# Dressing table with a tilting mirror

**Who it is for**
- People with a small bedroom who get ready sitting on a low stool, and now share the bathroom mirror.
- They like 1960s Scandinavian furniture and want a low, light-looking table with its own mirror and storage.

**Size**
- Fits a space 1,250 mm wide and 420 mm deep, handles included, when closed with the mirror upright.
- At most 30 kg, so that two people can carry it upstairs.
- Stands free, with no wall fixing.

**Mirror**
- Seated, with eyes 900 to 1,050 mm above the floor, the user sees the whole head.
- Standing a metre away, with eyes at 1,500 mm, the user does too, after tilting it.
- It stays at any angle. One hand moves it with at most 15 N at its top edge.
- If it breaks, the pieces stay together.

**Storage**
- Bottles up to 240 mm tall stand upright behind a door.
- Small things are sorted in three groups, up to 2 kg each.
- Everything opens with one hand and at most 20 N. No door drops when let go.

**Loads**
- 10 kg on the surface in front of the mirror, 20 kg on each other upper surface.
- The table must not tip under 20 N at the mirror's top, or 80 N down on the edge of an open door.
- Shoved along the floor, one foot may catch with 100 N sideways.

**Surroundings**
- Heated bedroom, 30 to 65 % humidity over the year. Nothing may jam.
- Perfume and nail-varnish remover get spilt in front of the mirror and must not mark that surface.

**Making**
- 300 a year, in batches, by a small furniture works.
- No moulds or press tools.

**Design reasoning**

**Where the eye falls**

The mirror sets the layout. A head reflects halfway between eye and crown, so I allow 60 mm of glass above the eye. Seated, that asks for glass up to 1,110 mm, which is easy. The standing user decides the tilt.

Hanging the mirror at its centre of mass would balance it, but the pivots would then be about 855 mm up and need two posts. I prefer two storage boxes, one at each end, with the pivots in their inner sides. A bottle of 240 mm wants about 270 mm inside, so with 15 mm panels the boxes are 300 mm square. They stand on a base 430 mm high and reach 730 mm. With 500 mm between them the table is 1,100 mm wide.

The pivots sit at 665 mm. The frame, 380 by 800, reaches 590 mm above them and 210 mm below, and clears the surface under it by 6 mm when upright. Its visible glass ends 564 mm above the pivots. Measured up the leaning mirror, the standing user needs 835 cos θ − 1,000 sin θ + 60 mm: 608 mm at 15 degrees, 503 mm at 20. I let it lean from 0 to 25 degrees.

A wall allows less. The space is 44 mm deeper than the table, and at 18 degrees, enough for the view, the mirror's top lies 170 mm behind the pivots. So I set them 132 mm in front of the boxes' backs, and the top stands out 38 mm. Pivots 60 mm farther back would leave more surface in front of the mirror, but its top would stand out 98 mm.

**Holding a top-heavy mirror**

The mirror weighs about 4.5 kg. At full lean its centre is 57 mm behind the axis, so it pulls with 4.5 × 9.81 × 0.057 = 2.5 N m. A prop or ratchet holds only in steps, and a hand knob needs a second hand. I use constant friction.

A teak rail, 65 by 22, is screwed behind the frame and turns with it. A leather washer on each end is drawn against a blackened steel plate on the box side by an M6 bolt and four disc springs, at 285 N. With friction of 0.4 at a mean radius of 17.5 mm, both ends hold 2 × 285 × 0.4 × 0.0175 = 4 N m. The springs are pressed 1 mm in all, so leather that settles by 0.1 mm loses about a tenth of the grip. The bolts turn in plastic bushes and can be reset from inside the boxes. A 6 mm pin above each bolt moves in a fork in the plate, whose horns end the tilt.

**Two boxes, two ways in**

For the bottles I weigh a side-hung door against a drop flap. The door needs no stay, but the flap gives a place to set a bottle down. Its price is leverage: 80 N on its edge acts 267 mm from the hinge. The stay's line passes 114 mm from the hinge, so with the flap's own weight it pulls with (80 × 267 + 1,100)/114, about 195 N. The slotted brass arm has two webs of 3.75 by 2.28 mm beside the slot, hence 11 MPa.

A wave washer, pressed from 1.08 to 0.4 mm, squeezes the arm between nylon washers with 35 N. At a friction of 0.2 on two faces it drags with 14 N: 2.5 N m when the flap starts and 1.6 N m when it is level, where its weight makes about 1.1 N m. With 25 N the stay would only just match that weight. A piano hinge sits in the inside corner. The flap's heel and the floor's nose are bevelled 35 degrees, and the open flap lies 1.2 mm below the floor. A 1.5 kg magnetic catch 113 mm above the hinge holds it shut. At the pull, 235 mm up, opening takes (14.7 × 0.113 + 2.5)/0.235, about 18 N.

The other box has three drawers. Rails between them would take 30 mm of height, and bought metal slides would narrow the drawers. I hang them on waxed beech runners in grooves in their sides, with 0.5 mm of play in height. A drawer with its load weighs about 30 N. Drawn out 200 mm, it presses on the runners with some 54 N in all, which at a friction of 0.3 is 16 N to move.

There each drawer stops, with its rear 130 mm under cover. Pulled right out, 3 kg could land on a foot. A screw through the box's inner side reaches 3.5 mm into a slot in the drawer's side, and the slot's end meets it. The screw is driven from outside and can be taken out again, because the drawers go in last and the top one hides a pivot bolt.

**A thin base**

Legs on screwed plates under the boxes would be simplest, but 100 N at a foot makes 43 N m, or 860 N on screws 50 mm apart that bite only 12 mm of sheet. So two teak aprons, 18 mm thick, run the length of the table, joined by two doweled beech cross rails. Each leg's head is let 8 mm into the apron over a height of 54 mm, glued and screwed, and a shoulder carries the apron. The head's top corners are rounded, so the housing's wall bears over 46 mm: 100 × 389 × 6/(8 × 46²) = 14 MPa before the glue helps.

Each box stands centred over its legs, so its load hardly bends the aprons. The middle surface and the fully leaning mirror together do, by about 11 N m in the rear apron, which is under 5 MPa where the arch leaves 29.5 mm. The legs rake outward, and the feet span 334 mm from front to back.

**Materials and making**

Solid teak 300 mm wide would move about 2 mm over the year, so the panels are teak-veneered plywood, sawn and routed. Joint depths are measured from the outer face, so a sheet that is a little thick or thin still fits. Raw front edges get teak lippings, sawn from strip. Aprons, legs and frame members are routed from solid teak, with straight grain and curves larger than the cutter; the frame's mitres get beech keys. Pulls are shaped with a ball cutter. Drawer sides and backs are beech, routed to their joints. The stay's arm and bracket and the steel plates are laser cut, since nothing may need a press tool, and the stay's stud is turned. Show faces are oiled, and glue faces stay bare.

The middle surface is toughened black glass on a plywood shelf, held by solid edges and lifted by a finger through a hole below. Perfume and nail-varnish remover can mark oiled teak, so these two edges are aluminium, 0.7 kg heavier in all. They are milled from bar, sent out for anodising and glued on with an elastic adhesive, which lets the plywood move. I buy both glasses, hinge, catch, bushes, springs, edge veneer and fasteners.

**Order of assembly**

Legs go into the aprons, then the cross rails and shelf. The flap box is glued without its back and screwed down from below; the drawer box follows complete with runners, stops and back. The glass is laid in. The finished mirror is lowered with its pins into the forks, and its bolts go in from inside the boxes. The flap is offered up from the front; its hinge screws and stay go in through the open back, which is then closed. The drawers come last, and each then gets its stop screw from outside.

**Check against the brief**

- Width 1,100 of 1,250 mm, depth 376 of 420 mm over the pulls with the mirror upright: met.
- Mass 23.5 of 30 kg: met.
- Seated view: met, with upright glass from 481 to 1,229 mm, where 1,110 is needed. Standing view: met, against a wall too. At 18 degrees the view needs 545 of the 564 mm of glass above the pivots, and the mirror's top lies 170 − 132 = 38 mm behind the boxes, where the space leaves 44 mm. The wall stops the mirror at about 18.6 degrees; for the full lean the table must be pulled out.
- Mirror stays put, under 15 N to move: to be tested. With the bushes' drag I expect 4.4 N m, so (4.4 + 2.5)/0.59, about 12 N. All rests on the leather's friction.
- Broken mirror: met, by safety-backed glass.
- Bottles of 240 mm: met, 270 mm inside. Three groups: met, by three drawers whose bottoms see 0.7 MPa under 2 kg.
- Opening under 20 N: to be tested, with 18 N expected at the flap and 16 N at a drawer drawn out to its stop.
- Flap doesn't drop: to be tested. Near level I expect the stay to hold 1.6 N m against 1.1 N m of weight.
- 10 and 20 kg: met. A box top sees 0.5 MPa, the aprons under 5, where plywood bears some 30 and teak 90.
- Tipping: to be tested. I estimate that the feet lift at 29 N on the fully leaning mirror, and at 115 N on the flap with the loaded drawers out.
- Foot caught with 100 N: not shown. Lengthwise, 14 MPa is more than the 10 or so that teak bears across its grain, so the glue must carry the rest. From front to back, the leg twists the apron against dowels only 11 mm deep in it. Both joints must be worked out, and deepened if too weak, then tested.
- Humidity: met. A 12 mm beech runner swells by 0.3 mm at most, within its 0.5 mm of play.
- Spills: met on top, by the glass and the anodised edges in front of it and behind it. Not so in the 1.5 mm gap round the glass, where remover can creep in and lift the paint underneath. That coating must resist solvent, as fired enamel does.
- Batches without moulds or press tools: met, by sawing, routing, turning and laser cutting. The stay's bracket is bent on stock tools.

I accept some weak spots. The drawers have 0.7 mm of play to each side and may rattle. Their three stop screws show on the box side next to the mirror. The surface in front of the upright mirror is only 159 mm deep. The leaning frame's lower edge sweeps forward over it, at full lean to 75 mm from the front, so tall bottles belong at the front. The aprons leave 400 mm beneath, room for feet but not knees.

**Open points**

These tests are still to be done, and each holds up release:
- mirror's hold and the force to move it
- opening forces
- flap let go near level
- tipping
- foot caught with 100 N, once its joints are worked out
- remover run in round the glass

design.py (build123d, millimetres) builds the pieces and their assembly, and ends with product, the parts list, where each made piece names the folder of its shop programs. Its other words: bodies: what moves as one, the first standing still; joins: how the copies of a body hold; joints: a tree, each at 0 in the pose drawn; holds_by: the pair that keeps a setting, or hand, or load; flexible: thin and springy; stops: copies that meet at the end of a range; loops: pins that close a linkage; order: each copy with the way it comes from, and how far; show: about six seconds of the product at work; set: formed after fitting; along: threaded on before the wire is fixed; carries: the load of its use; yearly: how many are made in a year; spec: the ratings, loads, sizes and flows of such a product. Part 1 of 2:

FILE: design.py
"""Teak dressing table: a flap box and a drawer box on a base with raked legs, with a tilting mirror between them."""
from collections import namedtuple
from math import cos, radians, sin, sqrt, tan

from build123d import *


WIDTH, DEPTH, BASE_H = 1100, 360, 430
PANEL, PLY, GLASS = 15, 4, 4  # veneered plywood; thin plywood and glass
GAP = 1.5  # round the fronts
GLUE, PLAY = 0.2, 0.5  # in housings and in running fits
SKIM = 1  # routed off the inner face at each joint, so that no fit depends on the sheet's thickness
EDGING = 0.6  # teak veneer on the upper and side edges of the fronts

# Boxes
BOX, FRONT_Y = 300, 5  # the lippings stand FRONT_Y proud of the panels and fronts
BOX_X, BOX_Z, OPENING = (WIDTH - BOX) / 2, BASE_H + BOX / 2, BOX - 2 * PANEL
LIPPING_R_IN, LIPPING_R_OUT = 4, 1.5
LIP, REBATE_R = 5, 6.35  # what the corner and back rebates leave of a panel; the end of a stopped rebate
BACK = BOX - 2 * LIP - 2 * GLUE
BOX_SCREW_X = 85  # from a box's middle

# Base
APRON_L, APRON_T, APRON_Y, APRON_H, APRON_EDGE = 1060, 18, 60, 64, 2
APRON_CURVE = [(0, 26, 700), (380, APRON_H, 100), (432, APRON_H, 60), (APRON_L / 2, 21, 30)]  # x, depth, radius
APRON_MIDDLE = DEPTH / 2 - APRON_Y - APRON_T / 2  # from the table's middle
CROSS_X, CROSS_H, CROSS_L = 355, 50, 2 * APRON_MIDDLE - APRON_T
DOWEL_D, DOWEL_L, DOWEL_IN, DOWEL_DROPS = 8, 30, 11, (12, 38)
SCREW_SEAT, SEAT_D = 23.5, 8.5  # apron left above the counterbores for the box and shelf screws
LEG_X, LEG_H, SHOULDER_Z = 401, 420, BASE_H - APRON_H
LEG_T_TOP, LEG_T_FOOT, LEG_R, HEAD_R = 32, 18, 8, 16
FOOT_W, FOOT_OUT, HEAD_W, SHOULDER_W = 20, 47, 21, APRON_T  # FOOT_OUT and HEAD_W: beyond the apron's face
LEG_IN, LEG_SCREW_Z = 8, (377, 402)  # the head is housed LEG_IN deep in the apron, glued and screwed
SHELF_L, SHELF_Y, SHELF_EDGE_W, SHELF_EDGE_R = WIDTH - 2 * BOX, 44, 20, (10, 3)
SHELF_BACK, SHELF_SCREW_X = DEPTH - SHELF_EDGE_W, 170  # a second edge keeps the glass from sliding off behind
PUSH_Y, PUSH_D = 110, 20  # a finger lifts the glass through this hole

# Fronts and pulls
FRONT_W, DRAWER_H = OPENING - 2 * GAP, (OPENING - 4 * GAP) / 3
DRAWER_Y = [-OPENING / 2 + GAP + k * (DRAWER_H + GAP) for k in range(3)]  # lower edges, from the box's middle
PULL_L, PULL_H, PULL_OUT, PULL_TIP, PULL_EDGE = 145, 17, 21, 2, 1.5
PULL_Y = 52  # above a drawer's lower edge; the flap's pull is level with the top drawer's
GRIP_L, GRIP_H, GRIP_W, GRIP_R = 48, 9, 16, 2.3  # finger hollow
PULL_SCREWS = [(-33, 6.5), (33, 6.5)]

# Drawers
DRAWER_L, SIDE_T, SIDE_Y, SIDE_H = 330, 12, 4, 76
TONGUE, HOUSING, FLOOR_Y = 5, 4, 10  # lock joint and bottom groove
FRONT_LIP = PANEL - SKIM - 2 * TONGUE
DRAWER_SPAN = FRONT_W - 2 * (SIDE_T - HOUSING)  # from housing to housing
DRAWER_BACK_H = SIDE_Y + SIDE_H - FLOOR_Y - PLY
RUNNER_H, RUNNER_Y, GROOVE_D = 12, 58, 4.2
STOP_Y, STOP_W = FRONT_Y + FRONT_LIP + DRAWER_L, 15  # the drawers' sides close against a strip in each rear corner
RUNNER_W, RUNNER_L = 2 * HOUSING + GAP - PLAY, DRAWER_L - 2 * GAP
NOSE_L, NOSE_IN = 9, 3  # a runner's nose tapers on three faces and leads the drawer in
DRAWER_OUT, OUT_SLOT_L, OUT_SLOT_W, OUT_SLOT_Y = 200, 270, 8, 35  # a screw through the box side ends in this slot and stops the drawer
OUT_SCREW_D, OUT_SEAT, OUT_SEAT_D = 4.8, 4, 10  # its head is sunk
OUT_SCREW_AT = STOP_Y - DRAWER_L / 2 + OUT_SLOT_L / 2 - DRAWER_OUT - OUT_SCREW_D / 2

# Flap; heights from the box's middle. It carries its bottom lipping, and a piano hinge inside lets it down level with the floor.
HINGE_L, HINGE_W, HINGE_T, KNUCKLE_D, KNUCKLE_L, HINGE_PIN = 240, 40, 1.2, 5.6, 20, 3.2  # the fixed leaf is let in
HINGE_SCREWS, HINGE_SCREW_AT = (-90, -30, 30, 90), 11.4
FLAP_PIVOT = Vector(FRONT_Y + PANEL + KNUCKLE_D / 2, -OPENING / 2 - HINGE_T + KNUCKLE_D / 2)
BEVEL = 35  # the flap's heel and the floor's nose, which close up as it opens
BEVEL_RUN = PANEL * tan(radians(BEVEL))
FLAP_HEEL, FLOOR_NOSE = FLAP_PIVOT.Y + PLAY, FLAP_PIVOT.X + PLAY - HINGE_T * tan(radians(BEVEL))

# Stay and catch. 80 N on the open flap's edge pull the stay with 195 N. A wave washer squeezes the stay between two nylon
# washers with 35 N: it drags with 14 N, 2.5 to 1.6 N m about the hinge, against 0 to 1.1 N m of weight, so the flap doesn't drop.
BRASS, BEND_R, STAY_W, RIVET_GRIP = 2.28, 2, 16, 4.8
BRACKET_L, BRACKET_W, BRACKET_H, BRACKET_R, EYE_H, EYE_D = 34, 44, 21, 4, 12, 5.2
BRACKET_SCREWS, BRACKET_HOLE = [(11, -15), (11, 15)], 3.9
STAY_EYE = Vector(FRONT_Y + PANEL + EYE_H, FLAP_PIVOT.Y + 180)
STAY_STUD = FLAP_PIVOT + Vector(65, 190)
STUD_D, STUD_FOOT_D, STUD_FOOT_H, STUD_BORE, KEEPER_T = 8, 20, 2, 5, 1
BRAKE_T, SHIM_T, WAVE_T, WAVE_H = 1, 0.2, 0.15, 0.4  # the wave washer is 1.08 high when free
STAY_OFF = STUD_FOOT_H + BRAKE_T
STUD_L = STAY_OFF + BRASS + BRAKE_T + SHIM_T + WAVE_H
STAY_SLOT = STUD_D + PLAY
STAY_SHUT = STAY_STUD - STAY_EYE
STAY_OPEN = STAY_STUD - FLAP_PIVOT - (STAY_EYE - FLAP_PIVOT).rotate(Axis.Z, 90)
SLOT_FROM, SLOT_TO = STAY_SHUT.length - 3, STAY_OPEN.length - (STAY_SLOT - STUD_D) / 2
BRACKET_X = -OPENING / 2 + STAY_OFF + RIVET_GRIP - BRASS
CATCH_Y, CATCH_H, CATCH_EAR, CATCH_SCREWS, STRIKE_T, STRIKE_SCREWS = -20, 13, 3, 24, 1.2, 21  # catch and stay free at 17.5 N on the pull
CATCH_FACE, CATCH_SLOT_Y, STRIKE_X = FRONT_Y + PANEL + STRIKE_T, 6.9, (FRONT_W - CATCH_H) / 2

# Mirror
MIRROR_W, MIRROR_H, LEAN = 380, 800, 10
PIVOT_Y, PIVOT_Z, RISE, LEAN_MOST = 228, 665, 190, 25  # the pivots, the frame's middle above them and the full lean
FRAME_W, FRAME_D, FRAME_DRAFT, FRAME_NOSE, FRAME_EDGE, SIGHT_H = 26, 30, 8, 5, 2, 2.5
CORNER_OUT, CORNER_FRONT, CORNER_SIGHT = 5, 6, 12
REBATE_AT, GLASS_ROOM, BACKING_AT, SCREW_AT = 19.5, 1.5, 6, 12  # from the frame's outer edge; GLASS_ROOM from the rebate
CUSHION = 1  # foam pads, squeezed from 1.5, press the glass into its rebate
REBATE_D = GLASS + CUSHION
KEY_L, KEY_T, KEY_H, KEY_AT = 14, 4, 12, 14
STILE_SCREWS, FRAME_RAIL_SCREWS = (-340, 0, 170, 340), (-90, 90)
# The rail is screwed behind the frame and turns with it. A leather washer covers each end, and an M6 bolt that runs in a bush
# draws it against a steel plate on the box side with 285 N: 4 N m together, against 2.5 N m of weight at full lean.
RAIL_H, RAIL_T, RAIL_R = 65, 22, 3
FRICTION_T, PLATE_T, PLATE_SCREWS, PLATE_SINK = 1.5, 2.66, (-13, -25), 7.4
RAIL_L, RAIL_SCREWS = SHELF_L - 2 * (FRICTION_T + PLATE_T), (-20, 20)
BUSH_D, BUSH_L, FLANGE_T = 8, 9, 1  # flanged bush 6 x 8 x 10, through box side and plate
PIVOT_BOLT_L, PIVOT_THREAD_L, PIVOT_HOLE, BARREL_AT, BARREL_L = 50, 18, 6.2, 28, 12
PIVOT_SINK_D, PIVOT_SINK_H, WASHER_T = 14, 9, 1.6
SPRINGS, SPRING_T, SPRING_H = 4, 0.5, 0.6  # disc springs in series, each pressed 0.25 from its free height by one turn of the bolt
STOP_R, PIN_D, PIN_L = 16, 6, 30  # an ISO 2338 pin above each bolt drops into the plate's fork, whose horns end the tilt
PIN_IN, HALF_LEAN = PIN_L - FRICTION_T - PLATE_T + PLAY, radians(LEAN_MOST / 2)
FORK_W, FORK_AT = 2 * STOP_R * sin(HALF_LEAN) + PIN_D, STOP_R * cos(HALF_LEAN) - PIN_D / 2 - PLAY

# Holes by mouth, direction, diameter, depth and countersink
Bore = namedtuple("Bore", "at along d depth sink", defaults=[0])
UP, DOWN, BOTH = (0, 0, 1), (0, 0, -1), (-1, 1)
APRON_SCREW_X = [s * x for s in BOTH for x in (SHELF_SCREW_X, BOX_X - BOX_SCREW_X, BOX_X + BOX_SCREW_X)]
LEG_HOLES = [Bore((z, -LEG_IN, 0), (0, 1, 0), 3.5, 25.5) for z in LEG_SCREW_Z]
APRON_HOLES = [
    *[Bore((s * CROSS_X, -drop, 0), UP, DOWEL_D, DOWEL_IN + 1) for s in BOTH for drop in DOWEL_DROPS],
    *[Bore((s * LEG_X, z - BASE_H, 0), UP, 5.5, APRON_T - LEG_IN, 10) for s in BOTH for z in LEG_SCREW_Z],
    *[Bore((x, -APRON_H, APRON_T / 2), (0, 1, 0), SEAT_D, APRON_H - SCREW_SEAT) for x in APRON_SCREW_X],
    *[Bore((x, -SCREW_SEAT, APRON_T / 2), (0, 1, 0), 4.5, SCREW_SEAT) for x in APRON_SCREW_X]]
CROSS_HOLES = [Bore((0, s * CROSS_L / 2, -drop), (0, -s, 0), DOWEL_D, DOWEL_L - DOWEL_IN + 1) for s in BOTH for drop in DOWEL_DROPS]
SHELF_HOLES = [Bore((s * SHELF_SCREW_X, DEPTH / 2 + t * APRON_MIDDLE, 0), UP, 2.8, 12) for s in BOTH for t in BOTH] + [Bore((0, PUSH_Y, 0), UP, PUSH_D, PANEL)]
BOTTOM_HOLES = [Bore((DEPTH / 2 + t * APRON_MIDDLE, s * BOX_SCREW_X, 0), UP, 2.8, 12) for s in BOTH for t in BOTH]
HINGE_HOLES = [Bore((FLAP_PIVOT.X + HINGE_SCREW_AT, y, PANEL - HINGE_T), DOWN, 2.5, 11) for y in HINGE_SCREWS]
STAY_SIDE_HOLES = [Bore((STAY_STUD.X, STAY_STUD.Y, PANEL), DOWN, 3.4, 11.5)]
CATCH_SIDE_HOLES = [Bore((-CATCH_FACE - CATCH_SLOT_Y, CATCH_Y + s * CATCH_SCREWS / 2, PANEL), DOWN, 2, 11) for s in BOTH]
OUT_STOP_HOLES = [Bore((OUT_SCREW_AT, y + OUT_SLOT_Y, 0), UP, d, depth) for d, depth in ((3.4, PANEL), (OUT_SEAT_D, OUT_SEAT)) for y in DRAWER_Y]
FLAP_HOLES = [
    *[Bore((x, DRAWER_Y[2] + PULL_Y + y, 0), UP, 3.2, PANEL, 6) for x, y in PULL_SCREWS],
    *[Bore((BRACKET_X + x, STAY_EYE.Y + y, 0), UP, 2.5, 11.5) for x, y in BRACKET_SCREWS],
    *[Bore((STRIKE_X, CATCH_Y + s * STRIKE_SCREWS / 2, 0), UP, 2.1, 11.5) for s in BOTH],
    *[Bore((x, FLAP_PIVOT.Y + HINGE_SCREW_AT, 0), UP, 2.5, 11.5) for x in HINGE_SCREWS]]
DRAWER_FRONT_HOLES = [Bore((x, PULL_Y + y, PANEL), DOWN, 3.2, PANEL, 6) for x, y in PULL_SCREWS]
PULL_HOLES = [Bore((x, y, 0), UP, 2.1, 11) for x, y in PULL_SCREWS]
RAIL_SCREW_XY = [(s * (MIRROR_W / 2 - SCREW_AT), y) for s in BOTH for y in RAIL_SCREWS]
BACKING_SCREW_XY = [(s * (MIRROR_W / 2 - SCREW_AT), y) for s in BOTH for y in STILE_SCREWS] + [(x, s * (MIRROR_H / 2 - SCREW_AT)) for s in BOTH for x in FRAME_RAIL_SCREWS]
BACKING_HOLES = [Bore((x, y, PLY), DOWN, 3.2, PLY, 6) for x, y in BACKING_SCREW_XY] + [Bore((x, y - RISE, PLY), DOWN, 4.5, PLY) for x, y in RAIL_SCREW_XY]
RAIL_FACE_HOLES = [*[Bore((x, y, RAIL_T), DOWN, 4.5, RAIL_T, 8) for x, y in RAIL_SCREW_XY],
                   *[Bore((s * (RAIL_L / 2 - BARREL_AT), 0, RAIL_T), DOWN, 10.2, (RAIL_T + BARREL_L) / 2) for s in BOTH]]
STOP_HOLES = [Bore((s * RAIL_L / 2, STOP_R, RAIL_T / 2), (-s, 0, 0), PIN_D, PIN_IN) for s in (1, -1)]
RAIL_END_HOLES = STOP_HOLES + [Bore((s * RAIL_L / 2, 0, RAIL_T / 2), (-s, 0, 0), PIVOT_HOLE, BARREL_AT + 15) for s in BOTH]
PLATE_HOLES = [*[Bore((x, 0, PLATE_T), DOWN, 3.9, PLATE_T, PLATE_SINK) for x in PLATE_SCREWS], Bore((0, 0, PLATE_T), DOWN, BUSH_D + GLUE, PLATE_T)]
FRAME_RAIL_HOLES = [Bore((x, SCREW_AT, 0), UP, 2.1, 13) for x in FRAME_RAIL_SCREWS]


def stile_holes(hand):
    return [Bore((hand * y, SCREW_AT, 0), UP, 2.1, 13) for y in STILE_SCREWS] + [Bore((hand * (y - RISE), SCREW_AT, 0), UP, 2.8, 14.5) for y in RAIL_SCREWS]


def pivot_holes(hand):
    x, y = hand * PIVOT_Y, PIVOT_Z - BOX_Z
    return [Bore((x, y, PANEL), DOWN, PIVOT_SINK_D, PIVOT_SINK_H), Bore((x, y, PANEL), DOWN, BUSH_D, PANEL)]


def plate_pilots(hand):
    return [Bore((hand * (PIVOT_Y + r * sin(HALF_LEAN)), PIVOT_Z - BOX_Z + r * cos(HALF_LEAN), 0), UP, 2.5, 10.5) for r in PLATE_SCREWS]


LOW, HIGH = (Align.CENTER, Align.CENTER, Align.MIN), (Align.CENTER, Align.CENTER, Align.MAX)


def slab(x, y, z, mode=Mode.ADD):
    """A box between pairs of coordinates."""
    with Locations(tuple(sum(span) / 2 for span in (x, y, z))):
        Box(*(abs(b - a) for a, b in (x, y, z)), mode=mode)


def cut(x, y, z):
    slab(x, y, z, Mode.SUBTRACT)


def about(size, middle=0):
    return middle - size / 2, middle + size / 2


def drill(holes):
    for hole in holes:
        with Locations(Plane(hole.at, z_dir=hole.along)):
            Cylinder(hole.d / 2, hole.depth, align=LOW, mode=Mode.SUBTRACT)
            if hole.sink:
                Cone(hole.sink / 2, 0, hole.sink / 2, align=LOW, mode=Mode.SUBTRACT)


# Base

def leg_outline():
    """x up the leg, y outward from the apron's face."""
    inner_top = FOOT_OUT - FOOT_W - (FOOT_OUT - FOOT_W + SHOULDER_W) * LEG_H / SHOULDER_Z
    with BuildSketch() as outline:
        Polygon((0, FOOT_OUT), (0, FOOT_OUT - FOOT_W), (LEG_H, inner_top), (LEG_H, HEAD_W), align=None)
        fillet(vertices().group_by(Axis.X)[-1].sort_by(Axis.Y)[-1], HEAD_R)
    return outline.sketch


LEG_TAPER = [(0, -LEG_T_FOOT / 2), (LEG_H, -LEG_T_TOP / 2), (LEG_H, LEG_T_TOP / 2), (0, LEG_T_FOOT / 2)]


def make_leg():
    with BuildPart() as leg:
        extrude(leg_outline(), LEG_T_TOP, both=True)
        with BuildSketch(Plane.XZ):
            Polygon(*LEG_TAPER, align=None)
        extrude(amount=2 * FOOT_OUT, both=True, mode=Mode.INTERSECT)
        fillet([e for e in edges() if abs(e.center().Z) > 1 and e.center().X > 1], LEG_R)
        cut((SHOULDER_Z, LEG_H), (-FOOT_OUT, -LEG_IN), about(LEG_T_TOP))  # seat for the apron
        drill(LEG_HOLES)
    return leg.part


def apron_outline():
    corners = [(-x, -depth, r) for x, depth, r in APRON_CURVE[:0:-1]] + [(x, -depth, r) for x, depth, r in APRON_CURVE]
    with BuildSketch() as outline:
        Polygon((-APRON_L / 2, 0), *[c[:2] for c in corners], (APRON_L / 2, 0), align=None)
        for x, y, r in corners:
            fillet(vertices().sort_by_distance((x, y, 0))[0], r)
    return outline.sketch


def leg_housings():
    """The shape of a leg's head at each end of the apron, open below."""
    with BuildSketch() as head:
        Polygon(*LEG_TAPER, align=None)
        fillet(vertices().group_by(Axis.X)[-1], LEG_R)
        offset(amount=GLUE / 2)
        split(bisect_by=Plane.YZ.offset(SHOULDER_Z - LEG_R))
    return [Location((s * LEG_X, -BASE_H), 90) * head.face() for s in BOTH]


def make_apron():
    housings = leg_housings()
    with BuildPart() as apron:
        extrude(apron_outline(), APRON_T)
        fillet(edges().group_by(Axis.Z)[-1].sort_by(Axis.Y)[:-1], APRON_EDGE)
        for housing in housings:
            extrude(Pos(0, 0, APRON_T) * housing, LEG_IN, DOWN, mode=Mode.SUBTRACT)
        drill(APRON_HOLES)
        with Locations(*[Plane((x, -SCREW_SEAT, APRON_T / 2), z_dir=(0, 1, 0)) for x in APRON_SCREW_X]):
            Cone(SEAT_D / 2, 0, SEAT_D / 2 / tan(radians(59)), align=LOW, mode=Mode.SUBTRACT)  # the drill's point seats the head
    return apron.part


def make_cross_rail():
    with BuildPart() as rail:
        Box(APRON_T, CROSS_L, CROSS_H, align=HIGH)
        drill(CROSS_HOLES)
    return rail.part


def make_shelf():
    with BuildPart() as shelf:
        slab(about(SHELF_L), (SHELF_Y, SHELF_BACK), (0, PANEL))
        drill(SHELF_HOLES)
    return shelf.part


def make_shelf_edge():
    """Glue face on z = 0, y up."""
    with BuildPart() as strip:
        slab(about(SHELF_L), (0, PANEL + GLASS), (0, SHELF_EDGE_W))
        for end, r in zip((-1, 0), SHELF_EDGE_R):
            fillet(edges().filter_by(Axis.X).group_by(Axis.Z)[-1].sort_by(Axis.Y)[end], r)
    return strip.part


# Box panels: outer face on z = 0, x from front to back (times hand), y along the grain

def panel(length, hand=1):
    slab((hand * FRONT_Y, hand * DEPTH), about(length), (0, PANEL))
    cut((hand * (DEPTH - PLY), hand * DEPTH), about(length), (LIP, PANEL))  # rebate for the back


def mitre(end):
    """The lip of a rebated corner is mitred, so that the veneer meets at the edge."""
    cut(about(2 * DEPTH), (end * (BOX / 2 - LIP), end * BOX / 2), (LIP, PANEL))
    with Locations(Location((0, end * BOX / 2, LIP), (45, 0, 0))):
        Box(2 * DEPTH, LIP * sqrt(2), LIP * sqrt(2), mode=Mode.SUBTRACT)


def level_panel(length):
    """A top or bottom, with a seat for the side at each end."""
    panel(length)
    for end in BOTH:
        cut(about(2 * DEPTH), (end * (OPENING / 2 - SKIM), end * BOX / 2), (PANEL - SKIM, PANEL))


def side(hand, floor_from=0):
    """The lower rebate stops where the box's floor does."""
    panel(BOX, hand)
    cut(about(2 * DEPTH), (OPENING / 2 + SKIM, BOX / 2), (LIP, PANEL))
    mitre(1)
    with BuildSketch(Plane.XY.offset(LIP)) as rebate:
        with Locations((hand * (floor_from + DEPTH), -BOX / 2 + PANEL / 2 - SKIM)):
            RectangleRounded(2 * (DEPTH + REBATE_R), PANEL, REBATE_R)
    extrude(rebate.sketch, PANEL, mode=Mode.SUBTRACT)


def runner_housings():
    for y in DRAWER_Y:
        cut(about(2 * DEPTH), (y + RUNNER_Y - GLUE, y + RUNNER_Y + RUNNER_H), (PANEL - HOUSING, PANEL))


def make_box_top():
    with BuildPart() as top:
        level_panel(BOX)
        for end in BOTH:
            mitre(end)
    return top.part


def make_box_bottom():
    with BuildPart() as bottom:
        level_panel(BOX - 2 * LIP)
        drill(BOTTOM_HOLES)
    return bottom.part


def make_flap_box_bottom():
    """It stops behind the flap, and its nose is undercut."""
    with BuildPart() as bottom:
        level_panel(BOX - 2 * LIP)
        with BuildSketch(Plane.XZ):
            Polygon((0, 0), (FLOOR_NOSE + BEVEL_RUN, 0), (FLOOR_NOSE, PANEL), (0, PANEL), align=None)
        extrude(amount=BOX, both=True, mode=Mode.SUBTRACT)
        cut((0, FLAP_PIVOT.X + HINGE_W / 2 + GLUE), about(BOX), (PANEL - HINGE_T, PANEL))
        drill(BOTTOM_HOLES + HINGE_HOLES)
    return bottom.part


def make_flap_box_outer_side():
    with BuildPart() as wall:
        side(1, FLOOR_NOSE)
        drill(STAY_SIDE_HOLES)
    return wall.part

def make_flap_box_inner_side():
    with BuildPart() as wall:
        side(-1, FLOOR_NOSE)
        drill(CATCH_SIDE_HOLES + pivot_holes(-1) + plate_pilots(-1))
    return wall.part


def make_drawer_box_inner_side():
    with BuildPart() as wall:
        side(1)
        runner_housings()
        drill(pivot_holes(1) + plate_pilots(1) + OUT_STOP_HOLES)
    return wall.part


def make_drawer_box_outer_side():
    with BuildPart() as wall:
        side(-1)
        runner_housings()
    return wall.part


def make_box_back():
    with BuildPart() as back:
        Box(BACK, BACK, PLY, align=LOW)
    return back.part


def lipping(length, mitred):
    """Glue face on z = 0, outer edge on y = 0; mitred lists the ends cut at 45 degrees."""
    with BuildPart() as strip:
        with BuildSketch():
            Polygon((-length / 2, 0), (length / 2, 0), *[(end * (length / 2 - PANEL * (end in mitred)), PANEL) for end in (1, -1)], align=None)
        extrude(amount=FRONT_Y)
        for end, r in ((0, LIPPING_R_OUT), (-1, LIPPING_R_IN)):
            fillet(edges().filter_by(Axis.X).group_by(Axis.Z)[-1].sort_by(Axis.Y)[end], r)
    return strip.part


def make_top_lipping():
    return lipping(BOX, BOTH)


def make_left_lipping():
    return lipping(BOX, [-1])


def make_right_lipping():
    return lipping(BOX, [1])


def make_bottom_lipping():
    """As wide as the fronts, with their gap at each end."""
    return lipping(FRONT_W, [])

def make_runner():
    """Glue face on z = 0, nose at x = 0."""
    with BuildPart() as runner:
        with BuildSketch():
            half = [(0, RUNNER_H / 2 - NOSE_IN), (NOSE_L, RUNNER_H / 2), (RUNNER_L, RUNNER_H / 2)]
            Polygon(*[(x, -y) for x, y in half], *half[::-1], align=None)
        extrude(amount=RUNNER_W)
        with BuildSketch(Plane.XZ):
            Polygon((0, RUNNER_W - NOSE_IN), (NOSE_L, RUNNER_W), (0, RUNNER_W), align=None)
        extrude(amount=RUNNER_H, both=True, mode=Mode.SUBTRACT)
    return runner.part


def make_drawer_stop():
    with BuildPart() as stop:
        slab((STOP_Y, DEPTH - PLY), about(FRONT_W), (0, STOP_W))
    return stop.part


# Flap and drawers

def inside_edging(top, mode):
    """Parts a front from the veneer on its upper and side edges."""
    slab(about(FRONT_W - 2 * EDGING), (-BOX, top - EDGING), (0, PANEL), mode)


def flap_panel():
    """Inner face on z = 0."""
    with BuildSketch(Plane.YZ) as section:
        Polygon((FLAP_HEEL, 0), (FRONT_W / 2, 0), (FRONT_W / 2, PANEL), (FLAP_HEEL - BEVEL_RUN, PANEL), align=None)
    extrude(section.sketch, FRONT_W / 2, both=True)


def make_flap():
    with BuildPart() as flap:
        flap_panel()
        inside_edging(FRONT_W / 2, Mode.INTERSECT)
        drill(FLAP_HOLES)
    return flap.part


def make_flap_edging():
    with BuildPart() as edging:
        flap_panel()
        inside_edging(FRONT_W / 2, Mode.SUBTRACT)
    return edging.part


def grip_outline():
    r = (GRIP_L**2 / 4 + GRIP_H**2) / (2 * GRIP_H)
    return Pos(0, GRIP_H - r) * Face(Wire.make_circle(r))


def make_pull():
    """A quarter of a blunt spindle on a round-edged underside: back on z = 0, underside on y = 0."""
    with BuildPart() as hollow:
        extrude(grip_outline(), GRIP_W)
        fillet(edges().sort_by(Axis.Z)[-1], GRIP_R)
    with BuildPart() as pull:
        with BuildSketch(Pos(0, PULL_TIP)):
            with BuildLine():
                ThreePointArc((-PULL_L / 2, PULL_TIP), (0, PULL_H - PULL_TIP), (PULL_L / 2, PULL_TIP))
                Polyline((PULL_L / 2, PULL_TIP), (PULL_L / 2, 0), (-PULL_L / 2, 0), (-PULL_L / 2, PULL_TIP))
            make_face()
            fillet(vertices().group_by(Axis.Y)[-1], PULL_TIP)
        revolve(axis=Axis((0, PULL_TIP, 0), (1, 0, 0)), revolution_arc=90)
        extrude(faces().sort_by(Axis.Y)[0], PULL_TIP)
        fillet(faces().sort_by(Axis.Y)[0].edges().sort_by(Axis.Z)[1:], PULL_EDGE)
        scale(by=(1, 1, PULL_OUT / (PULL_H - PULL_TIP)))
        add(hollow.part, mode=Mode.SUBTRACT)
        drill(PULL_HOLES)
    return pull.part


def drawer_panel():
    """Show face on z = 0; each end has the lip and tongue of a lock joint."""
    slab(about(FRONT_W), (0, DRAWER_H), (0, PANEL))
    for s in BOTH:
        cut((s * DRAWER_SPAN / 2, s * FRONT_W / 2), (0, DRAWER_H), (FRONT_LIP, PANEL))
        for z in ((FRONT_LIP, FRONT_LIP + TONGUE), (PANEL - SKIM, PANEL)):
            cut((s * (FRONT_W / 2 - SIDE_T), s * FRONT_W / 2), (0, DRAWER_H), z)


def make_drawer_front():
    with BuildPart() as front:
        drawer_panel()
        inside_edging(DRAWER_H, Mode.INTERSECT)
        cut(about(FRONT_W), (FLOOR_Y, FLOOR_Y + PLY + PLAY), (FRONT_LIP + TONGUE, PANEL))
        drill(DRAWER_FRONT_HOLES)
    return front.part


def make_drawer_edging():
    with BuildPart() as edging:
        drawer_panel()
        inside_edging(DRAWER_H, Mode.SUBTRACT)
    return edging.part


def make_drawer_side():
    """Outer face on z = 0; the ends are alike, so it serves left and right."""
    with BuildPart() as wall:
        slab(about(DRAWER_L), (SIDE_Y, SIDE_Y + SIDE_H), (0, SIDE_T))
        for s in BOTH:
            cut((s * (DRAWER_L / 2 - TONGUE + GLUE), s * (DRAWER_L / 2 - 2 * TONGUE)), (0, DRAWER_H), (SIDE_T - HOUSING, SIDE_T))
        cut(about(DRAWER_L), (FLOOR_Y, FLOOR_Y + PLY + PLAY), (SIDE_T - HOUSING, SIDE_T))
        cut(about(DRAWER_L), (RUNNER_Y - PLAY, RUNNER_Y + RUNNER_H), (0, GROOVE_D))
        with BuildSketch():  # slot for the stop screw
            with Locations((0, OUT_SLOT_Y)):
                SlotOverall(OUT_SLOT_L, OUT_SLOT_W)
        extrude(amount=GROOVE_D + PLAY, mode=Mode.SUBTRACT)
    return wall.part


def make_drawer_back():
    with BuildPart() as back:
        slab(about(DRAWER_SPAN), (0, DRAWER_BACK_H), (0, 2 * TONGUE))
        for s in BOTH:
            cut((s * (DRAWER_SPAN / 2 - HOUSING), s * DRAWER_SPAN / 2), (0, DRAWER_BACK_H), (TONGUE, 2 * TONGUE))
    return back.part


def make_drawer_bottom():
    with BuildPart() as bottom:
        slab(about(DRAWER_SPAN - 2 * GLUE), (TONGUE, DRAWER_L), (0, PLY))
    return bottom.part


def stay_outline():
    with BuildSketch() as outline:
        SlotCenterPoint((SLOT_TO / 2, 0), (0, 0), STAY_W)
        SlotCenterPoint(((SLOT_FROM + SLOT_TO) / 2, 0), (SLOT_TO, 0), STAY_SLOT, mode=Mode.SUBTRACT)
        Circle(EYE_D / 2, mode=Mode.SUBTRACT)
    return outline.sketch


def make_stay_arm():
    with BuildPart() as arm:
        extrude(stay_outline(), BRASS)
    return arm.part


def make_stay_bracket():
    with BuildPart() as bracket:
        slab((0, BRACKET_L), about(BRACKET_W), (0, BRACKET_H))
        cut((BRASS, BRACKET_L), about(BRACKET_W), (BRASS, BRACKET_H))
        for at, r in ((0, BEND_R + BRASS), (BRASS, BEND_R)):
            fillet(edges().filter_by(Axis.Y).sort_by_distance((at, 0, at))[0], r)
        fillet(edges().filter_by(Axis.Z).group_by(Axis.X)[-1] + edges().filter_by(Axis.X).group_by(Axis.Z)[-1], BRACKET_R)
        drill([Bore((0, 0, EYE_H), (1, 0, 0), EYE_D, BRASS), *[Bore((x, y, 0), UP, BRACKET_HOLE, BRASS) for x, y in BRACKET_SCREWS]])
    return bracket.part


def make_stay_stud():
    """A wide foot on z = 0, which keeps the screw from bending, and the neck that carries the stay and its brake."""
    with BuildPart() as stud:
        Cylinder(STUD_FOOT_D / 2, STUD_FOOT_H, align=LOW)
        Cylinder(STUD_D / 2, STUD_L, align=LOW)
        Hole(STUD_BORE / 2)
    return stud.part


# Mirror

def key_places(length):
    return [Location((end * (length / 2 - KEY_AT), KEY_AT, 0), end * 45) for end in BOTH]


def frame_member(length, holes):
    """One side of a square frame: back on z = 0, outer edge on y = 0."""
    def square(inset, r, z):
        return Pos(0, length / 2, z) * RectangleRounded(length - 2 * inset, length - 2 * inset, r, mode=Mode.PRIVATE)

    outer, mouth, sight = square(0, CORNER_OUT, FRAME_D), square(FRAME_NOSE, CORNER_FRONT, FRAME_D), square(FRAME_W, CORNER_SIGHT, REBATE_D + SIGHT_H)
    with BuildPart() as member:
        extrude(outer, -FRAME_D, taper=FRAME_DRAFT)
        loft([mouth, sight], mode=Mode.SUBTRACT)
        extrude(sight, -FRAME_D, mode=Mode.SUBTRACT)
        fillet(faces().sort_by(Axis.Z)[-1].edges(), FRAME_EDGE)
        with BuildSketch():
            Polygon((-length / 2, 0), (length / 2, 0), (0, length / 2), align=None)
        extrude(amount=FRAME_D, mode=Mode.INTERSECT)
        cut(about(length), (REBATE_AT, length / 2), (0, REBATE_D))
        with BuildSketch():
            with Locations(*key_places(length)):
                SlotCenterToCenter(KEY_L, KEY_T)
        extrude(amount=KEY_H, mode=Mode.SUBTRACT)
        drill(holes)
    return member.part


def make_frame_rail():
    return frame_member(MIRROR_W, FRAME_RAIL_HOLES)


def make_left_stile():
    return frame_member(MIRROR_H, stile_holes(-1))


def make_right_stile():
    return frame_member(MIRROR_H, stile_holes(1))


def make_mitre_key():
    with BuildPart() as key:
        Box(KEY_L, KEY_T, KEY_H, align=LOW)
    return key.part


def make_mirror_backing():
    with BuildPart() as backing:
        Box(MIRROR_W - 2 * BACKING_AT, MIRROR_H - 2 * BACKING_AT, PLY, align=LOW)
        drill(BACKING_HOLES)
    return backing.part


def make_mirror_rail():
    """Front face on z = 0."""
    with BuildPart() as rail:
        Box(RAIL_L, RAIL_H, RAIL_T, align=LOW)
        fillet(edges().filter_by(Axis.X), RAIL_R)
        drill(RAIL_FACE_HOLES + RAIL_END_HOLES)
    return rail.part


def make_friction_washer():
    """The shape of the rail's end, to which it is glued."""
    with BuildPart() as washer:
        with BuildSketch():
            RectangleRounded(RAIL_H, RAIL_T, RAIL_R)
            Circle(BUSH_D / 2 + PLAY, mode=Mode.SUBTRACT)
            with Locations((STOP_R, 0)):
                Circle((PIN_D + PLAY) / 2, mode=Mode.SUBTRACT)
        extrude(amount=FRICTION_T)
    return washer.part


def plate_outline():
    """It hides behind the rail's end; x up, toward the fork."""
    with BuildSketch() as outline:
        RectangleRounded(RAIL_H, RAIL_T, RAIL_R)
        with Locations((FORK_AT + RAIL_H / 2, 0)):
            RectangleRounded(RAIL_H, FORK_W, PIN_D / 2, mode=Mode.SUBTRACT)
        fillet(vertices().group_by(Axis.X)[-1].sort_by(Axis.Y)[1:3], 1)
    return outline.sketch


def make_swivel_plate():
    with BuildPart() as plate:
        extrude(plate_outline(), PLATE_T)
        drill(PLATE_HOLES)
    return plate.part


# Bought parts

def ring(d, bore, t):
    with BuildPart() as part:
        Cylinder(d / 2, t, align=LOW)
        Hole(bore / 2)
    return part.part


def turned(*outline):
    with BuildPart() as part:
        with BuildSketch(Plane.XZ):
            Polygon(*outline, align=None)
        revolve(axis=Axis.Z)
    return part.part


def block(*size):
    with BuildPart() as part:
        Box(*size, align=LOW)
    return part.part


def wood_screw(d, length):
    return turned((0, 0), (0, -length), (d / 2, 1.2 * d - length), (d / 2, -d / 2), (d, 0))


def headed(d, length, head_d, head_h):
    return turned((0, head_h), (0, -length), (0.4 * d, -length), (d / 2, 0.1 * d - length), (d / 2, 0), (head_d / 2, 0), (head_d / 2, head_h / 2), (head_d / 3, head_h))


def pin(d, length):
    return turned((0, 0), (0.4 * d, 0), (d / 2, 0.1 * d), (d / 2, length - 0.1 * d), (0.4 * d, length), (0, length))


def make_pivot_bolt():
    """DIN 7984 M6: its plain shank is the journal."""
    with BuildPart() as bolt:
        Cylinder(3, PIVOT_BOLT_L, align=HIGH)
        Cylinder(5, 4, align=LOW)
        with BuildSketch(Plane.XY.offset(4)):
            RegularPolygon(2, 6, major_radius=False)
        extrude(amount=-3, mode=Mode.SUBTRACT)
    return bolt.part


def hinge_leaf(pin_d, mode):
    """Back on z = 0, knuckles along y; the pin is pinched in one leaf and turns in the other."""
    on_axis = Location((0, 0, KNUCKLE_D / 2), (90, 0, 0))
    with BuildPart() as leaf:
        slab((0, HINGE_W / 2), about(HINGE_L), (0, HINGE_T))
        with Locations(on_axis):
            Cylinder(KNUCKLE_D / 2, HINGE_L)
        for y in range(-HINGE_L // 2, HINGE_L // 2, 2 * KNUCKLE_L):
            cut((-KNUCKLE_D, KNUCKLE_D / 2 + 0.3), (y - 0.1, y + KNUCKLE_L + 0.1), (0, 2 * KNUCKLE_D))
        with Locations(on_axis):
            Cylinder(pin_d / 2, HINGE_L, mode=mode)
        drill([Bore((HINGE_SCREW_AT, y, HINGE_T), DOWN, 4, HINGE_T, 6.3) for y in HINGE_SCREWS])
    return leaf.part


def make_wave_washer():
    rise = (WAVE_H - WAVE_T) / 2
    rims = [Edge.make_spline([(r * cos(a), r * sin(a), rise + rise * cos(3 * a)) for a in map(radians, range(0, 360, 10))], periodic=True) for r in (4.1, 7)]
    with BuildPart() as washer:
        extrude(Face.make_surface_from_curves(*rims), WAVE_T, UP)
    return washer.part


def make_barrel_nut():
    with BuildPart() as nut:
        Cylinder(5, BARREL_L)
        Cylinder(3, 10, rotation=(0, 90, 0), mode=Mode.SUBTRACT)
        cut(about(10), about(1.5), about(3, -BARREL_L / 2))  # screwdriver slot
    return nut.part


def make_catch():
    with BuildPart() as catch:
        slab(about(32), (0.8, 13), (0, CATCH_EAR))
        slab(about(15), (0.8, 13), (0, CATCH_H))
        slab(about(11), (0, 0.8), about(9, CATCH_H / 2))  # poles
        with BuildSketch():  # the slots set where the flap stops
            with Locations(*[(s * CATCH_SCREWS / 2, CATCH_SLOT_Y) for s in BOTH]):
                SlotOverall(6, 3.5, rotation=90)
        extrude(amount=CATCH_EAR, mode=Mode.SUBTRACT)
    return catch.part


def make_strike():
    with BuildPart() as strike:
        Box(12, 30, STRIKE_T, align=HIGH)
        drill([Bore((0, s * STRIKE_SCREWS / 2, -STRIKE_T), UP, 3.4, STRIKE_T, 5.4) for s in BOTH])
    return strike.part


# Places

def face_of(box):
    """The plane of a box's fronts: x to the right, y up, z toward the user."""
    return Pos(box * BOX_X, FRONT_Y, BOX_Z) * Rot(90, 0, 0)


def wall_of(box, hand):
    """A box's left (hand 1) or right (hand -1) side."""
    return Plane((box * BOX_X - hand * BOX / 2, 0, BOX_Z), (0, hand, 0), (hand, 0, 0)).location


def at(place, holes, back=0):
    """Screws in these holes, their heads `back` from the mouth."""
    return [place * Plane(h.at, z_dir=-Vector(h.along)).location * Pos(0, 0, back) for h in holes]


FLIP = Rot(0, 180, 0)
APRONS = [Pos(0, DEPTH / 2, BASE_H) * Rot(0, 0, turn) * Pos(0, APRON_Y + APRON_T - DEPTH / 2) * Rot(90, 0, 0) for turn in (0, 180)]
LEGS = [apron * Plane((s * LEG_X, -BASE_H, APRON_T), (0, 1, 0), (1, 0, 0)).location for apron in APRONS for s in BOTH]
FLAP = face_of(-1) * Pos(0, 0, -PANEL)
DRAWERS = [face_of(1) * Pos(0, y) * FLIP for y in DRAWER_Y]  # z into the box
STAY_WALL, CATCH_WALL = wall_of(-1, 1), wall_of(-1, -1)
STAY = STAY_WALL * Location((STAY_EYE.X, STAY_EYE.Y, PANEL + STAY_OFF), STAY_SHUT.get_signed_angle(Vector(1, 0)))
STUD = STAY_WALL * Pos(STAY_STUD.X, STAY_STUD.Y, PANEL)
BRACKET = FLAP * Pos(BRACKET_X, STAY_EYE.Y) * Rot(180, 0, 0)
FIXED_LEAF = Plane((-BOX_X, FLAP_PIVOT.X, BASE_H + PANEL - HINGE_T), (0, 1, 0), UP).location
MOVING_LEAF = Plane((-BOX_X, FRONT_Y + PANEL, BOX_Z + FLAP_PIVOT.Y), UP, (0, 1, 0)).location
BOTTOMS = [Plane((box * BOX_X, 0, BASE_H), (0, 1, 0), UP).location for box in BOTH]
AXLE = Pos(0, PIVOT_Y, PIVOT_Z) * Rot(90 - LEAN, 0, 0)
RAIL = AXLE * Pos(0, 0, RAIL_T / 2) * FLIP
MIRROR = AXLE * Pos(0, RISE, RAIL_T / 2 + PLY)
FRAME = [MIRROR * Rot(0, 0, 90 * k) * Pos(0, -(MIRROR_H, MIRROR_W)[k % 2] / 2) for k in range(4)]  # bottom, right, top, left
PIVOTS = [AXLE * Plane((s * SHELF_L / 2, 0, 0), (0, 1, 0), (s, 0, 0)).location for s in BOTH]  # z into the box
PLATES = [AXLE * Rot(LEAN - LEAN_MOST / 2, 0, 0) * Plane((s * SHELF_L / 2, 0, 0), (0, 1, 0), (-s, 0, 0)).location for s in BOTH]
SEAT = PANEL - PIVOT_SINK_H
SPRING_SEAT = SEAT + FLANGE_T + WASHER_T

if __name__ == "__main__":
    leg, apron, cross_rail, pull, runner = make_leg(), make_apron(), make_cross_rail(), make_pull(), make_runner()
    top, back, frame_rail, key, drawer_stop = make_box_top(), make_box_back(), make_frame_rail(), make_mitre_key(), make_drawer_stop()
    drawer_front, drawer_side, drawer_back, drawer_bottom = make_drawer_front(), make_drawer_side(), make_drawer_back(), make_drawer_bottom()
    lippings = [make_bottom_lipping(), make_right_lipping(), make_top_lipping(), make_left_lipping()]
    lipped = [[face_of(box) * Rot(0, 0, 90 * k) * Pos(0, -BOX / 2) * lippings[k] for box in BOTH] for k in range(4)]
    shelf_edge, drawer_edging, friction_washer = make_shelf_edge(), make_drawer_edging(), make_friction_washer()
    swivel_plate, pivot_bolt = make_swivel_plate(), make_pivot_bolt()

    bush = turned((3.03, FLANGE_T), (3.03, -BUSH_L), (BUSH_D / 2, -BUSH_L), (BUSH_D / 2, 0), (6, 0), (6, FLANGE_T))
    disc_spring = turned((6.25, 0), (6.25, SPRING_T), (3.1, SPRING_H), (3.1, SPRING_H - SPRING_T))
    stack = [Pos(0, 0, SPRING_SEAT + (k + 1 - k % 2) * SPRING_H) * Rot(0, 180 * (k + 1), 0) for k in range(SPRINGS)]
    rivet = turned((0, -1.5), (2.5, -1.2), (4.5, -0.4), (4.5, 0), (2.5, 0), (2.5, RIVET_GRIP), (3.75, RIVET_GRIP), (2.75, RIVET_GRIP + 1), (1.75, RIVET_GRIP), (0, 4))  # semi-tubular, so that setting leaves the arm free
    glass_w, glass_h = (size - 2 * (REBATE_AT + GLASS_ROOM) for size in (MIRROR_W, MIRROR_H))
    assembly = Compound(children=[
        *[place * apron for place in APRONS],  # Apron
        *[Pos(s * CROSS_X, DEPTH / 2, BASE_H) * cross_rail for s in BOTH],  # Cross rail
        *[p * Pos(0, 0, -DOWEL_IN) * pin(DOWEL_D, DOWEL_L) for place in APRONS for p in at(place, APRON_HOLES[:4])],  # Dowel
        *[place * leg for place in LEGS],  # Leg

        *[p * wood_screw(5, 35) for place in LEGS for p in at(place, LEG_HOLES, APRON_T - LEG_IN)],  # Leg screw
        Pos(0, 0, BASE_H) * make_shelf(),  # Shelf-1
        *[Pos(0, y, BASE_H) * Rot(90, turn, 0) * shelf_edge for y, turn in ((SHELF_Y, 0), (SHELF_BACK, 180))],  # Shelf edge
        Pos(0, (SHELF_Y + SHELF_BACK) / 2, BASE_H + PANEL) * block(SHELF_L - 2 * GAP, SHELF_BACK - SHELF_Y - 2 * GAP, GLASS),  # Shelf glass-1
        *[Pos(x, DEPTH / 2 + s * APRON_MIDDLE, BASE_H - SCREW_SEAT - 0.55) * FLIP * wood_screw(4, 35) for x in APRON_SCREW_X for s in BOTH],  # Base screw
        *[Plane((box * BOX_X, 0, BASE_H + BOX), (0, 1, 0), DOWN).location * top for box in BOTH],  # Box top
        BOTTOMS[0] * make_flap_box_bottom(),  # Flap box bottom-1
        BOTTOMS[1] * make_box_bottom(),  # Box bottom-1
        STAY_WALL * make_flap_box_outer_side(),  # Flap box outer side-1
        CATCH_WALL * make_flap_box_inner_side(),  # Flap box inner side-1
        wall_of(1, 1) * make_drawer_box_inner_side(),  # Drawer box inner side-1
        wall_of(1, -1) * make_drawer_box_outer_side(),  # Drawer box outer side-1
        *[Pos(box * BOX_X, DEPTH - PLY, BOX_Z) * Rot(-90, 0, 0) * back for box in BOTH],  # Box back
        *lipped[0],  # Bottom lipping
        *lipped[1],  # Right lipping
        *lipped[2],  # Top lipping
        *lipped[3],  # Left lipping
        *[wall_of(1, hand) * Location((hand * (STOP_Y - RUNNER_L), y + RUNNER_Y + RUNNER_H / 2, PANEL - HOUSING), 90 - 90 * hand) * runner for hand in (1, -1) for y in DRAWER_Y],  # Runner
        *[wall_of(1, hand) * Location((0, 0, PANEL), 90 - 90 * hand) * drawer_stop for hand in (1, -1)],  # Drawer stop
        *[p * headed(OUT_SCREW_D, 16, 9.1, 4) for p in at(wall_of(1, 1), OUT_STOP_HOLES[:3], -OUT_SEAT)],  # Stop screw
        FLAP * make_flap(),  # Flap-1
        FLAP * make_flap_edging(),  # Flap edging-1
        FIXED_LEAF * hinge_leaf(HINGE_PIN, Mode.ADD),  # Hinge fixed leaf-1
        MOVING_LEAF * hinge_leaf(HINGE_PIN + 0.06, Mode.SUBTRACT),  # Hinge moving leaf-1
        *[p * wood_screw(3.5, 12) for p in at(BOTTOMS[0], HINGE_HOLES, HINGE_T + 0.35) + at(FLAP, FLAP_HOLES[6:], HINGE_T + 0.35)],  # Hinge screw
        BRACKET * make_stay_bracket(),  # Stay bracket-1
        STAY * make_stay_arm(),  # Stay arm-1
        STAY * rivet,  # Stay rivet-1
        STUD * make_stay_stud(),  # Stay stud-1
        *[STUD * Pos(0, 0, z) * ring(16, 8.4, BRAKE_T) for z in (STUD_FOOT_H, STAY_OFF + BRASS)],  # Brake washer
        STUD * Pos(0, 0, STUD_L - WAVE_H - SHIM_T) * ring(14, 8.1, SHIM_T),  # Brake shim-1
        STUD * Pos(0, 0, STUD_L - WAVE_H) * make_wave_washer(),  # Brake spring-1
        STUD * Pos(0, 0, STUD_L) * ring(15, 5.3, KEEPER_T),  # Stud washer-1
        STUD * Pos(0, 0, STUD_L + KEEPER_T) * headed(4.8, 19, 9.1, 4),  # Stud screw-1
        Plane((BOX / 2 - BOX_X - PANEL, CATCH_FACE, BOX_Z + CATCH_Y), UP, (-1, 0, 0)).location * make_catch(),  # Magnetic catch-1
        FLAP * Pos(STRIKE_X, CATCH_Y) * make_strike(),  # Strike-1
        *[p * headed(3.5, 13, 6.6, 2.9) for p in at(FLAP, FLAP_HOLES[2:4], BRASS)],  # Bracket screw
        *[p * headed(2.9, 13, 5.5, 2.4) for p in at(CATCH_WALL, CATCH_SIDE_HOLES, CATCH_EAR)],  # Catch screw
        *[p * wood_screw(3, 12) for p in at(FLAP, FLAP_HOLES[4:6], STRIKE_T + 0.3)],  # Strike screw
        *[place * drawer_front for place in DRAWERS],  # Drawer front
        *[place * drawer_edging for place in DRAWERS],  # Drawer edging
        *[place * Pos(s * FRONT_W / 2, 0, FRONT_LIP + DRAWER_L / 2) * Rot(0, -90 * s, 0) * drawer_side for place in DRAWERS for s in (1, -1)],  # Drawer side
        *[place * Pos(0, FLOOR_Y + PLY, FRONT_LIP + DRAWER_L - 2 * TONGUE) * drawer_back for place in DRAWERS],  # Drawer back
        *[place * Pos(0, FLOOR_Y + PLY, FRONT_LIP) * Rot(90, 0, 0) * drawer_bottom for place in DRAWERS],  # Drawer bottom
        *[face_of(box) * Pos(0, y + PULL_Y) * pull for box, y in [(1, y) for y in DRAWER_Y] + [(-1, DRAWER_Y[2])]],  # Pull
        *[p * wood_screw(3, 25) for p in [p for place in DRAWERS for p in at(place, DRAWER_FRONT_HOLES)] + at(FLAP, FLAP_HOLES[:2])],  # Pull screw
        *[place * frame_rail for place in FRAME[::2]],  # Frame rail
        FRAME[1] * make_right_stile(),  # Right stile-1
        FRAME[3] * make_left_stile(),  # Left stile-1
        *[place * p * key for place in FRAME[::2] for p in key_places(MIRROR_W)],  # Mitre key
        MIRROR * Pos(0, 0, CUSHION) * block(glass_w, glass_h, GLASS),  # Mirror glass-1
        *[place * Pos(0, REBATE_AT + GLASS_ROOM / 2, CUSHION) * block(60, GLASS_ROOM, GLASS) for place in FRAME],  # Glass spacer
        *[place * Pos(0, FRAME_W + GLASS_ROOM) * block(60, 12, CUSHION) for place in FRAME],  # Glass pad
        MIRROR * FLIP * make_mirror_backing(),  # Mirror backing-1
        *[p * wood_screw(3, 16) for p in at(MIRROR * FLIP, BACKING_HOLES[:-4])],  # Backing screw
        RAIL * make_mirror_rail(),  # Mirror rail-1
        *[p * wood_screw(4, 40) for p in at(RAIL, RAIL_FACE_HOLES[:4])],  # Rail screw
        *[AXLE * Pos(s * (RAIL_L / 2 - BARREL_AT), 0) * make_barrel_nut() for s in BOTH],  # Barrel nut
        *[p * pin(PIN_D, PIN_L) for p in at(RAIL, STOP_HOLES, -PIN_IN)],  # Stop pin
        *[place * Pos(0, 0, -PLATE_T - FRICTION_T) * friction_washer for place in PIVOTS],  # Friction washer
        *[place * swivel_plate for place in PLATES],  # Swivel plate
        *[p * wood_screw(3.5, 12) for place in PLATES for p in at(place, PLATE_HOLES[:2], -0.2)],  # Plate screw
        *[place * Pos(0, 0, SEAT) * bush for place in PIVOTS],  # Pivot bush
        *[place * Pos(0, 0, SEAT + FLANGE_T) * ring(12, 6.4, WASHER_T) for place in PIVOTS],  # Pivot washer
        *[place * p * disc_spring for place in PIVOTS for p in stack],  # Disc spring
        *[place * Pos(0, 0, SPRING_SEAT + SPRINGS * SPRING_H) * pivot_bolt for place in PIVOTS],  # Pivot bolt
    ])


def n(piece, *numbers):
    return [f"{piece}-{k}" for k in numbers or [1]]


def first(piece, count):
    return n(piece, *range(1, count + 1))


def made(material, finish, *names):
    return {name: {"folder": name.lower().replace(" ", "_"), "material": material, "finish": finish} for name in names}


def glue(these, those):
    return [[a, b, "glue"] for a in these for b in those]


def put(copies, way=None, travel=60):
    return {"put": copies, "from": way, "travel": travel} if way else {"put": copies}


RIGHT, LEFT, REAR, FORE = (1, 0, 0), (-1, 0, 0), (0, 1, 0), (0, -1, 0)
BEHIND, ABOVE = (0, cos(radians(LEAN)), -sin(radians(LEAN))), (0, sin(HALF_LEAN), cos(HALF_LEAN))  # square to the mirror; along the forks
SIDES = [n("Flap box outer side") + n("Flap box inner side"), n("Drawer box inner side") + n("Drawer box outer side")]
FLOORS = n("Flap box bottom") + n("Box bottom")
FRAME_COPIES = n("Frame rail", 1) + n("Right stile") + n("Frame rail", 2) + n("Left stile")


def box_joins(k):
    left, right = SIDES[k - 1]
    level = n("Box top", k) + [FLOORS[k - 1]]
    return [*glue(level, [left, right]), *glue(n("Box back", k), [*level, left, right]), *glue(n("Top lipping", k), level[:1]),
            *glue(n("Left lipping", k), [left]), *glue(n("Right lipping", k), [right])]


def lipping_steps(k):
    return [put(n(f"{name} lipping", k), FORE) for name in ("Left", "Right", "Top")]


def drawer_steps(k):
    return {"group": f"drawer {k}", "steps": [
        put(n("Drawer front", k)), put(n("Drawer edging", k), UP, 100), put(n("Pull", k), FORE), put(n("Pull screw", 2 * k - 1, 2 * k), REAR),
        put(n("Drawer side", 2 * k - 1), LEFT), put(n("Drawer back", k), RIGHT), put(n("Drawer side", 2 * k), RIGHT), put(n("Drawer bottom", k), REAR, 340)]}


def inside(copies, way, opening):
    """Brought into a box through its open front or back."""
    return {"put": copies, "path": [[60 * v for v in way], [400 * v for v in opening]]}


def pivot_steps(k, way):
    copies = n("Pivot bush", k) + n("Pivot washer", k) + first("Disc spring", k * SPRINGS)[-SPRINGS:] + n("Pivot bolt", k)
    return [inside([copy], way, FORE) for copy in copies]


product = {
    "name": "Teak dressing table with tilting mirror",
    "yearly": 300,
    "pieces": {
        **made("teak", "mahogany", "Leg", "Top lipping", "Left lipping", "Right lipping", "Bottom lipping", "Frame rail", "Left stile", "Right stile", "Mirror rail"),  # teak under dark tinted oil
        **made("teak", "teak", "Apron", "Pull"),
        **made("aluminium 6060", "anodised aluminium", "Shelf edge"),
        **made("plywood", "teak", "Shelf", "Box top", "Box bottom", "Flap box bottom", "Flap box outer side", "Flap box inner side", "Drawer box inner side", "Drawer box outer side", "Flap", "Drawer front", "Box back", "Mirror backing"),  # teak veneer on both faces
        **made("plywood", "beech", "Drawer bottom"),  # bare birch plywood
        **made("beech", "beech", "Cross rail", "Runner", "Drawer stop", "Drawer side", "Drawer back", "Mitre key"),  # runners and grooves are waxed
        **made("brass C260", "brass", "Stay arm", "Stay bracket"),
        **made("brass C360", "brass", "Stay stud"),
        **made("mild steel S235", "blackened steel", "Swivel plate"),
        **made("leather", "leather", "Friction washer"),
        "Mirror glass": {"bought": "silvered mirror glass 338 x 758 x 4, edges ground, safety-backed", "material": "glass", "finish": "mirror", "grams": 2560},
        "Shelf glass": {"bought": "toughened black glass 497 x 293 x 4, edges polished", "material": "glass", "finish": "black paint", "grams": 1455},  # painted on its underside
        "Glass spacer": {"bought": "cork glazing spacer 60 x 4 x 1.5", "material": "cork", "finish": "cork", "grams": 0.1},
        "Glass pad": {"bought": "self-adhesive foam pad 60 x 12 x 1.5", "material": "foam", "finish": "black foam", "grams": 0.1},
        "Dowel": {"bought": "beech dowel 8 x 30", "material": "beech", "finish": "beech", "grams": 1},
        **{f"{name} edging": {"bought": "teak edge veneer 16 x 0.6, from the roll", "material": "teak", "finish": "teak", "grams": grams} for name, grams in (("Flap", 4.7), ("Drawer", 1.8))},
        **{f"Hinge {name} leaf": {"bought": "piano hinge 40 x 1.2, 240 long, steel, holes every 60", "material": "zinc steel", "finish": "zinc steel", "grams": grams} for name, grams in (("fixed", 75), ("moving", 60))},
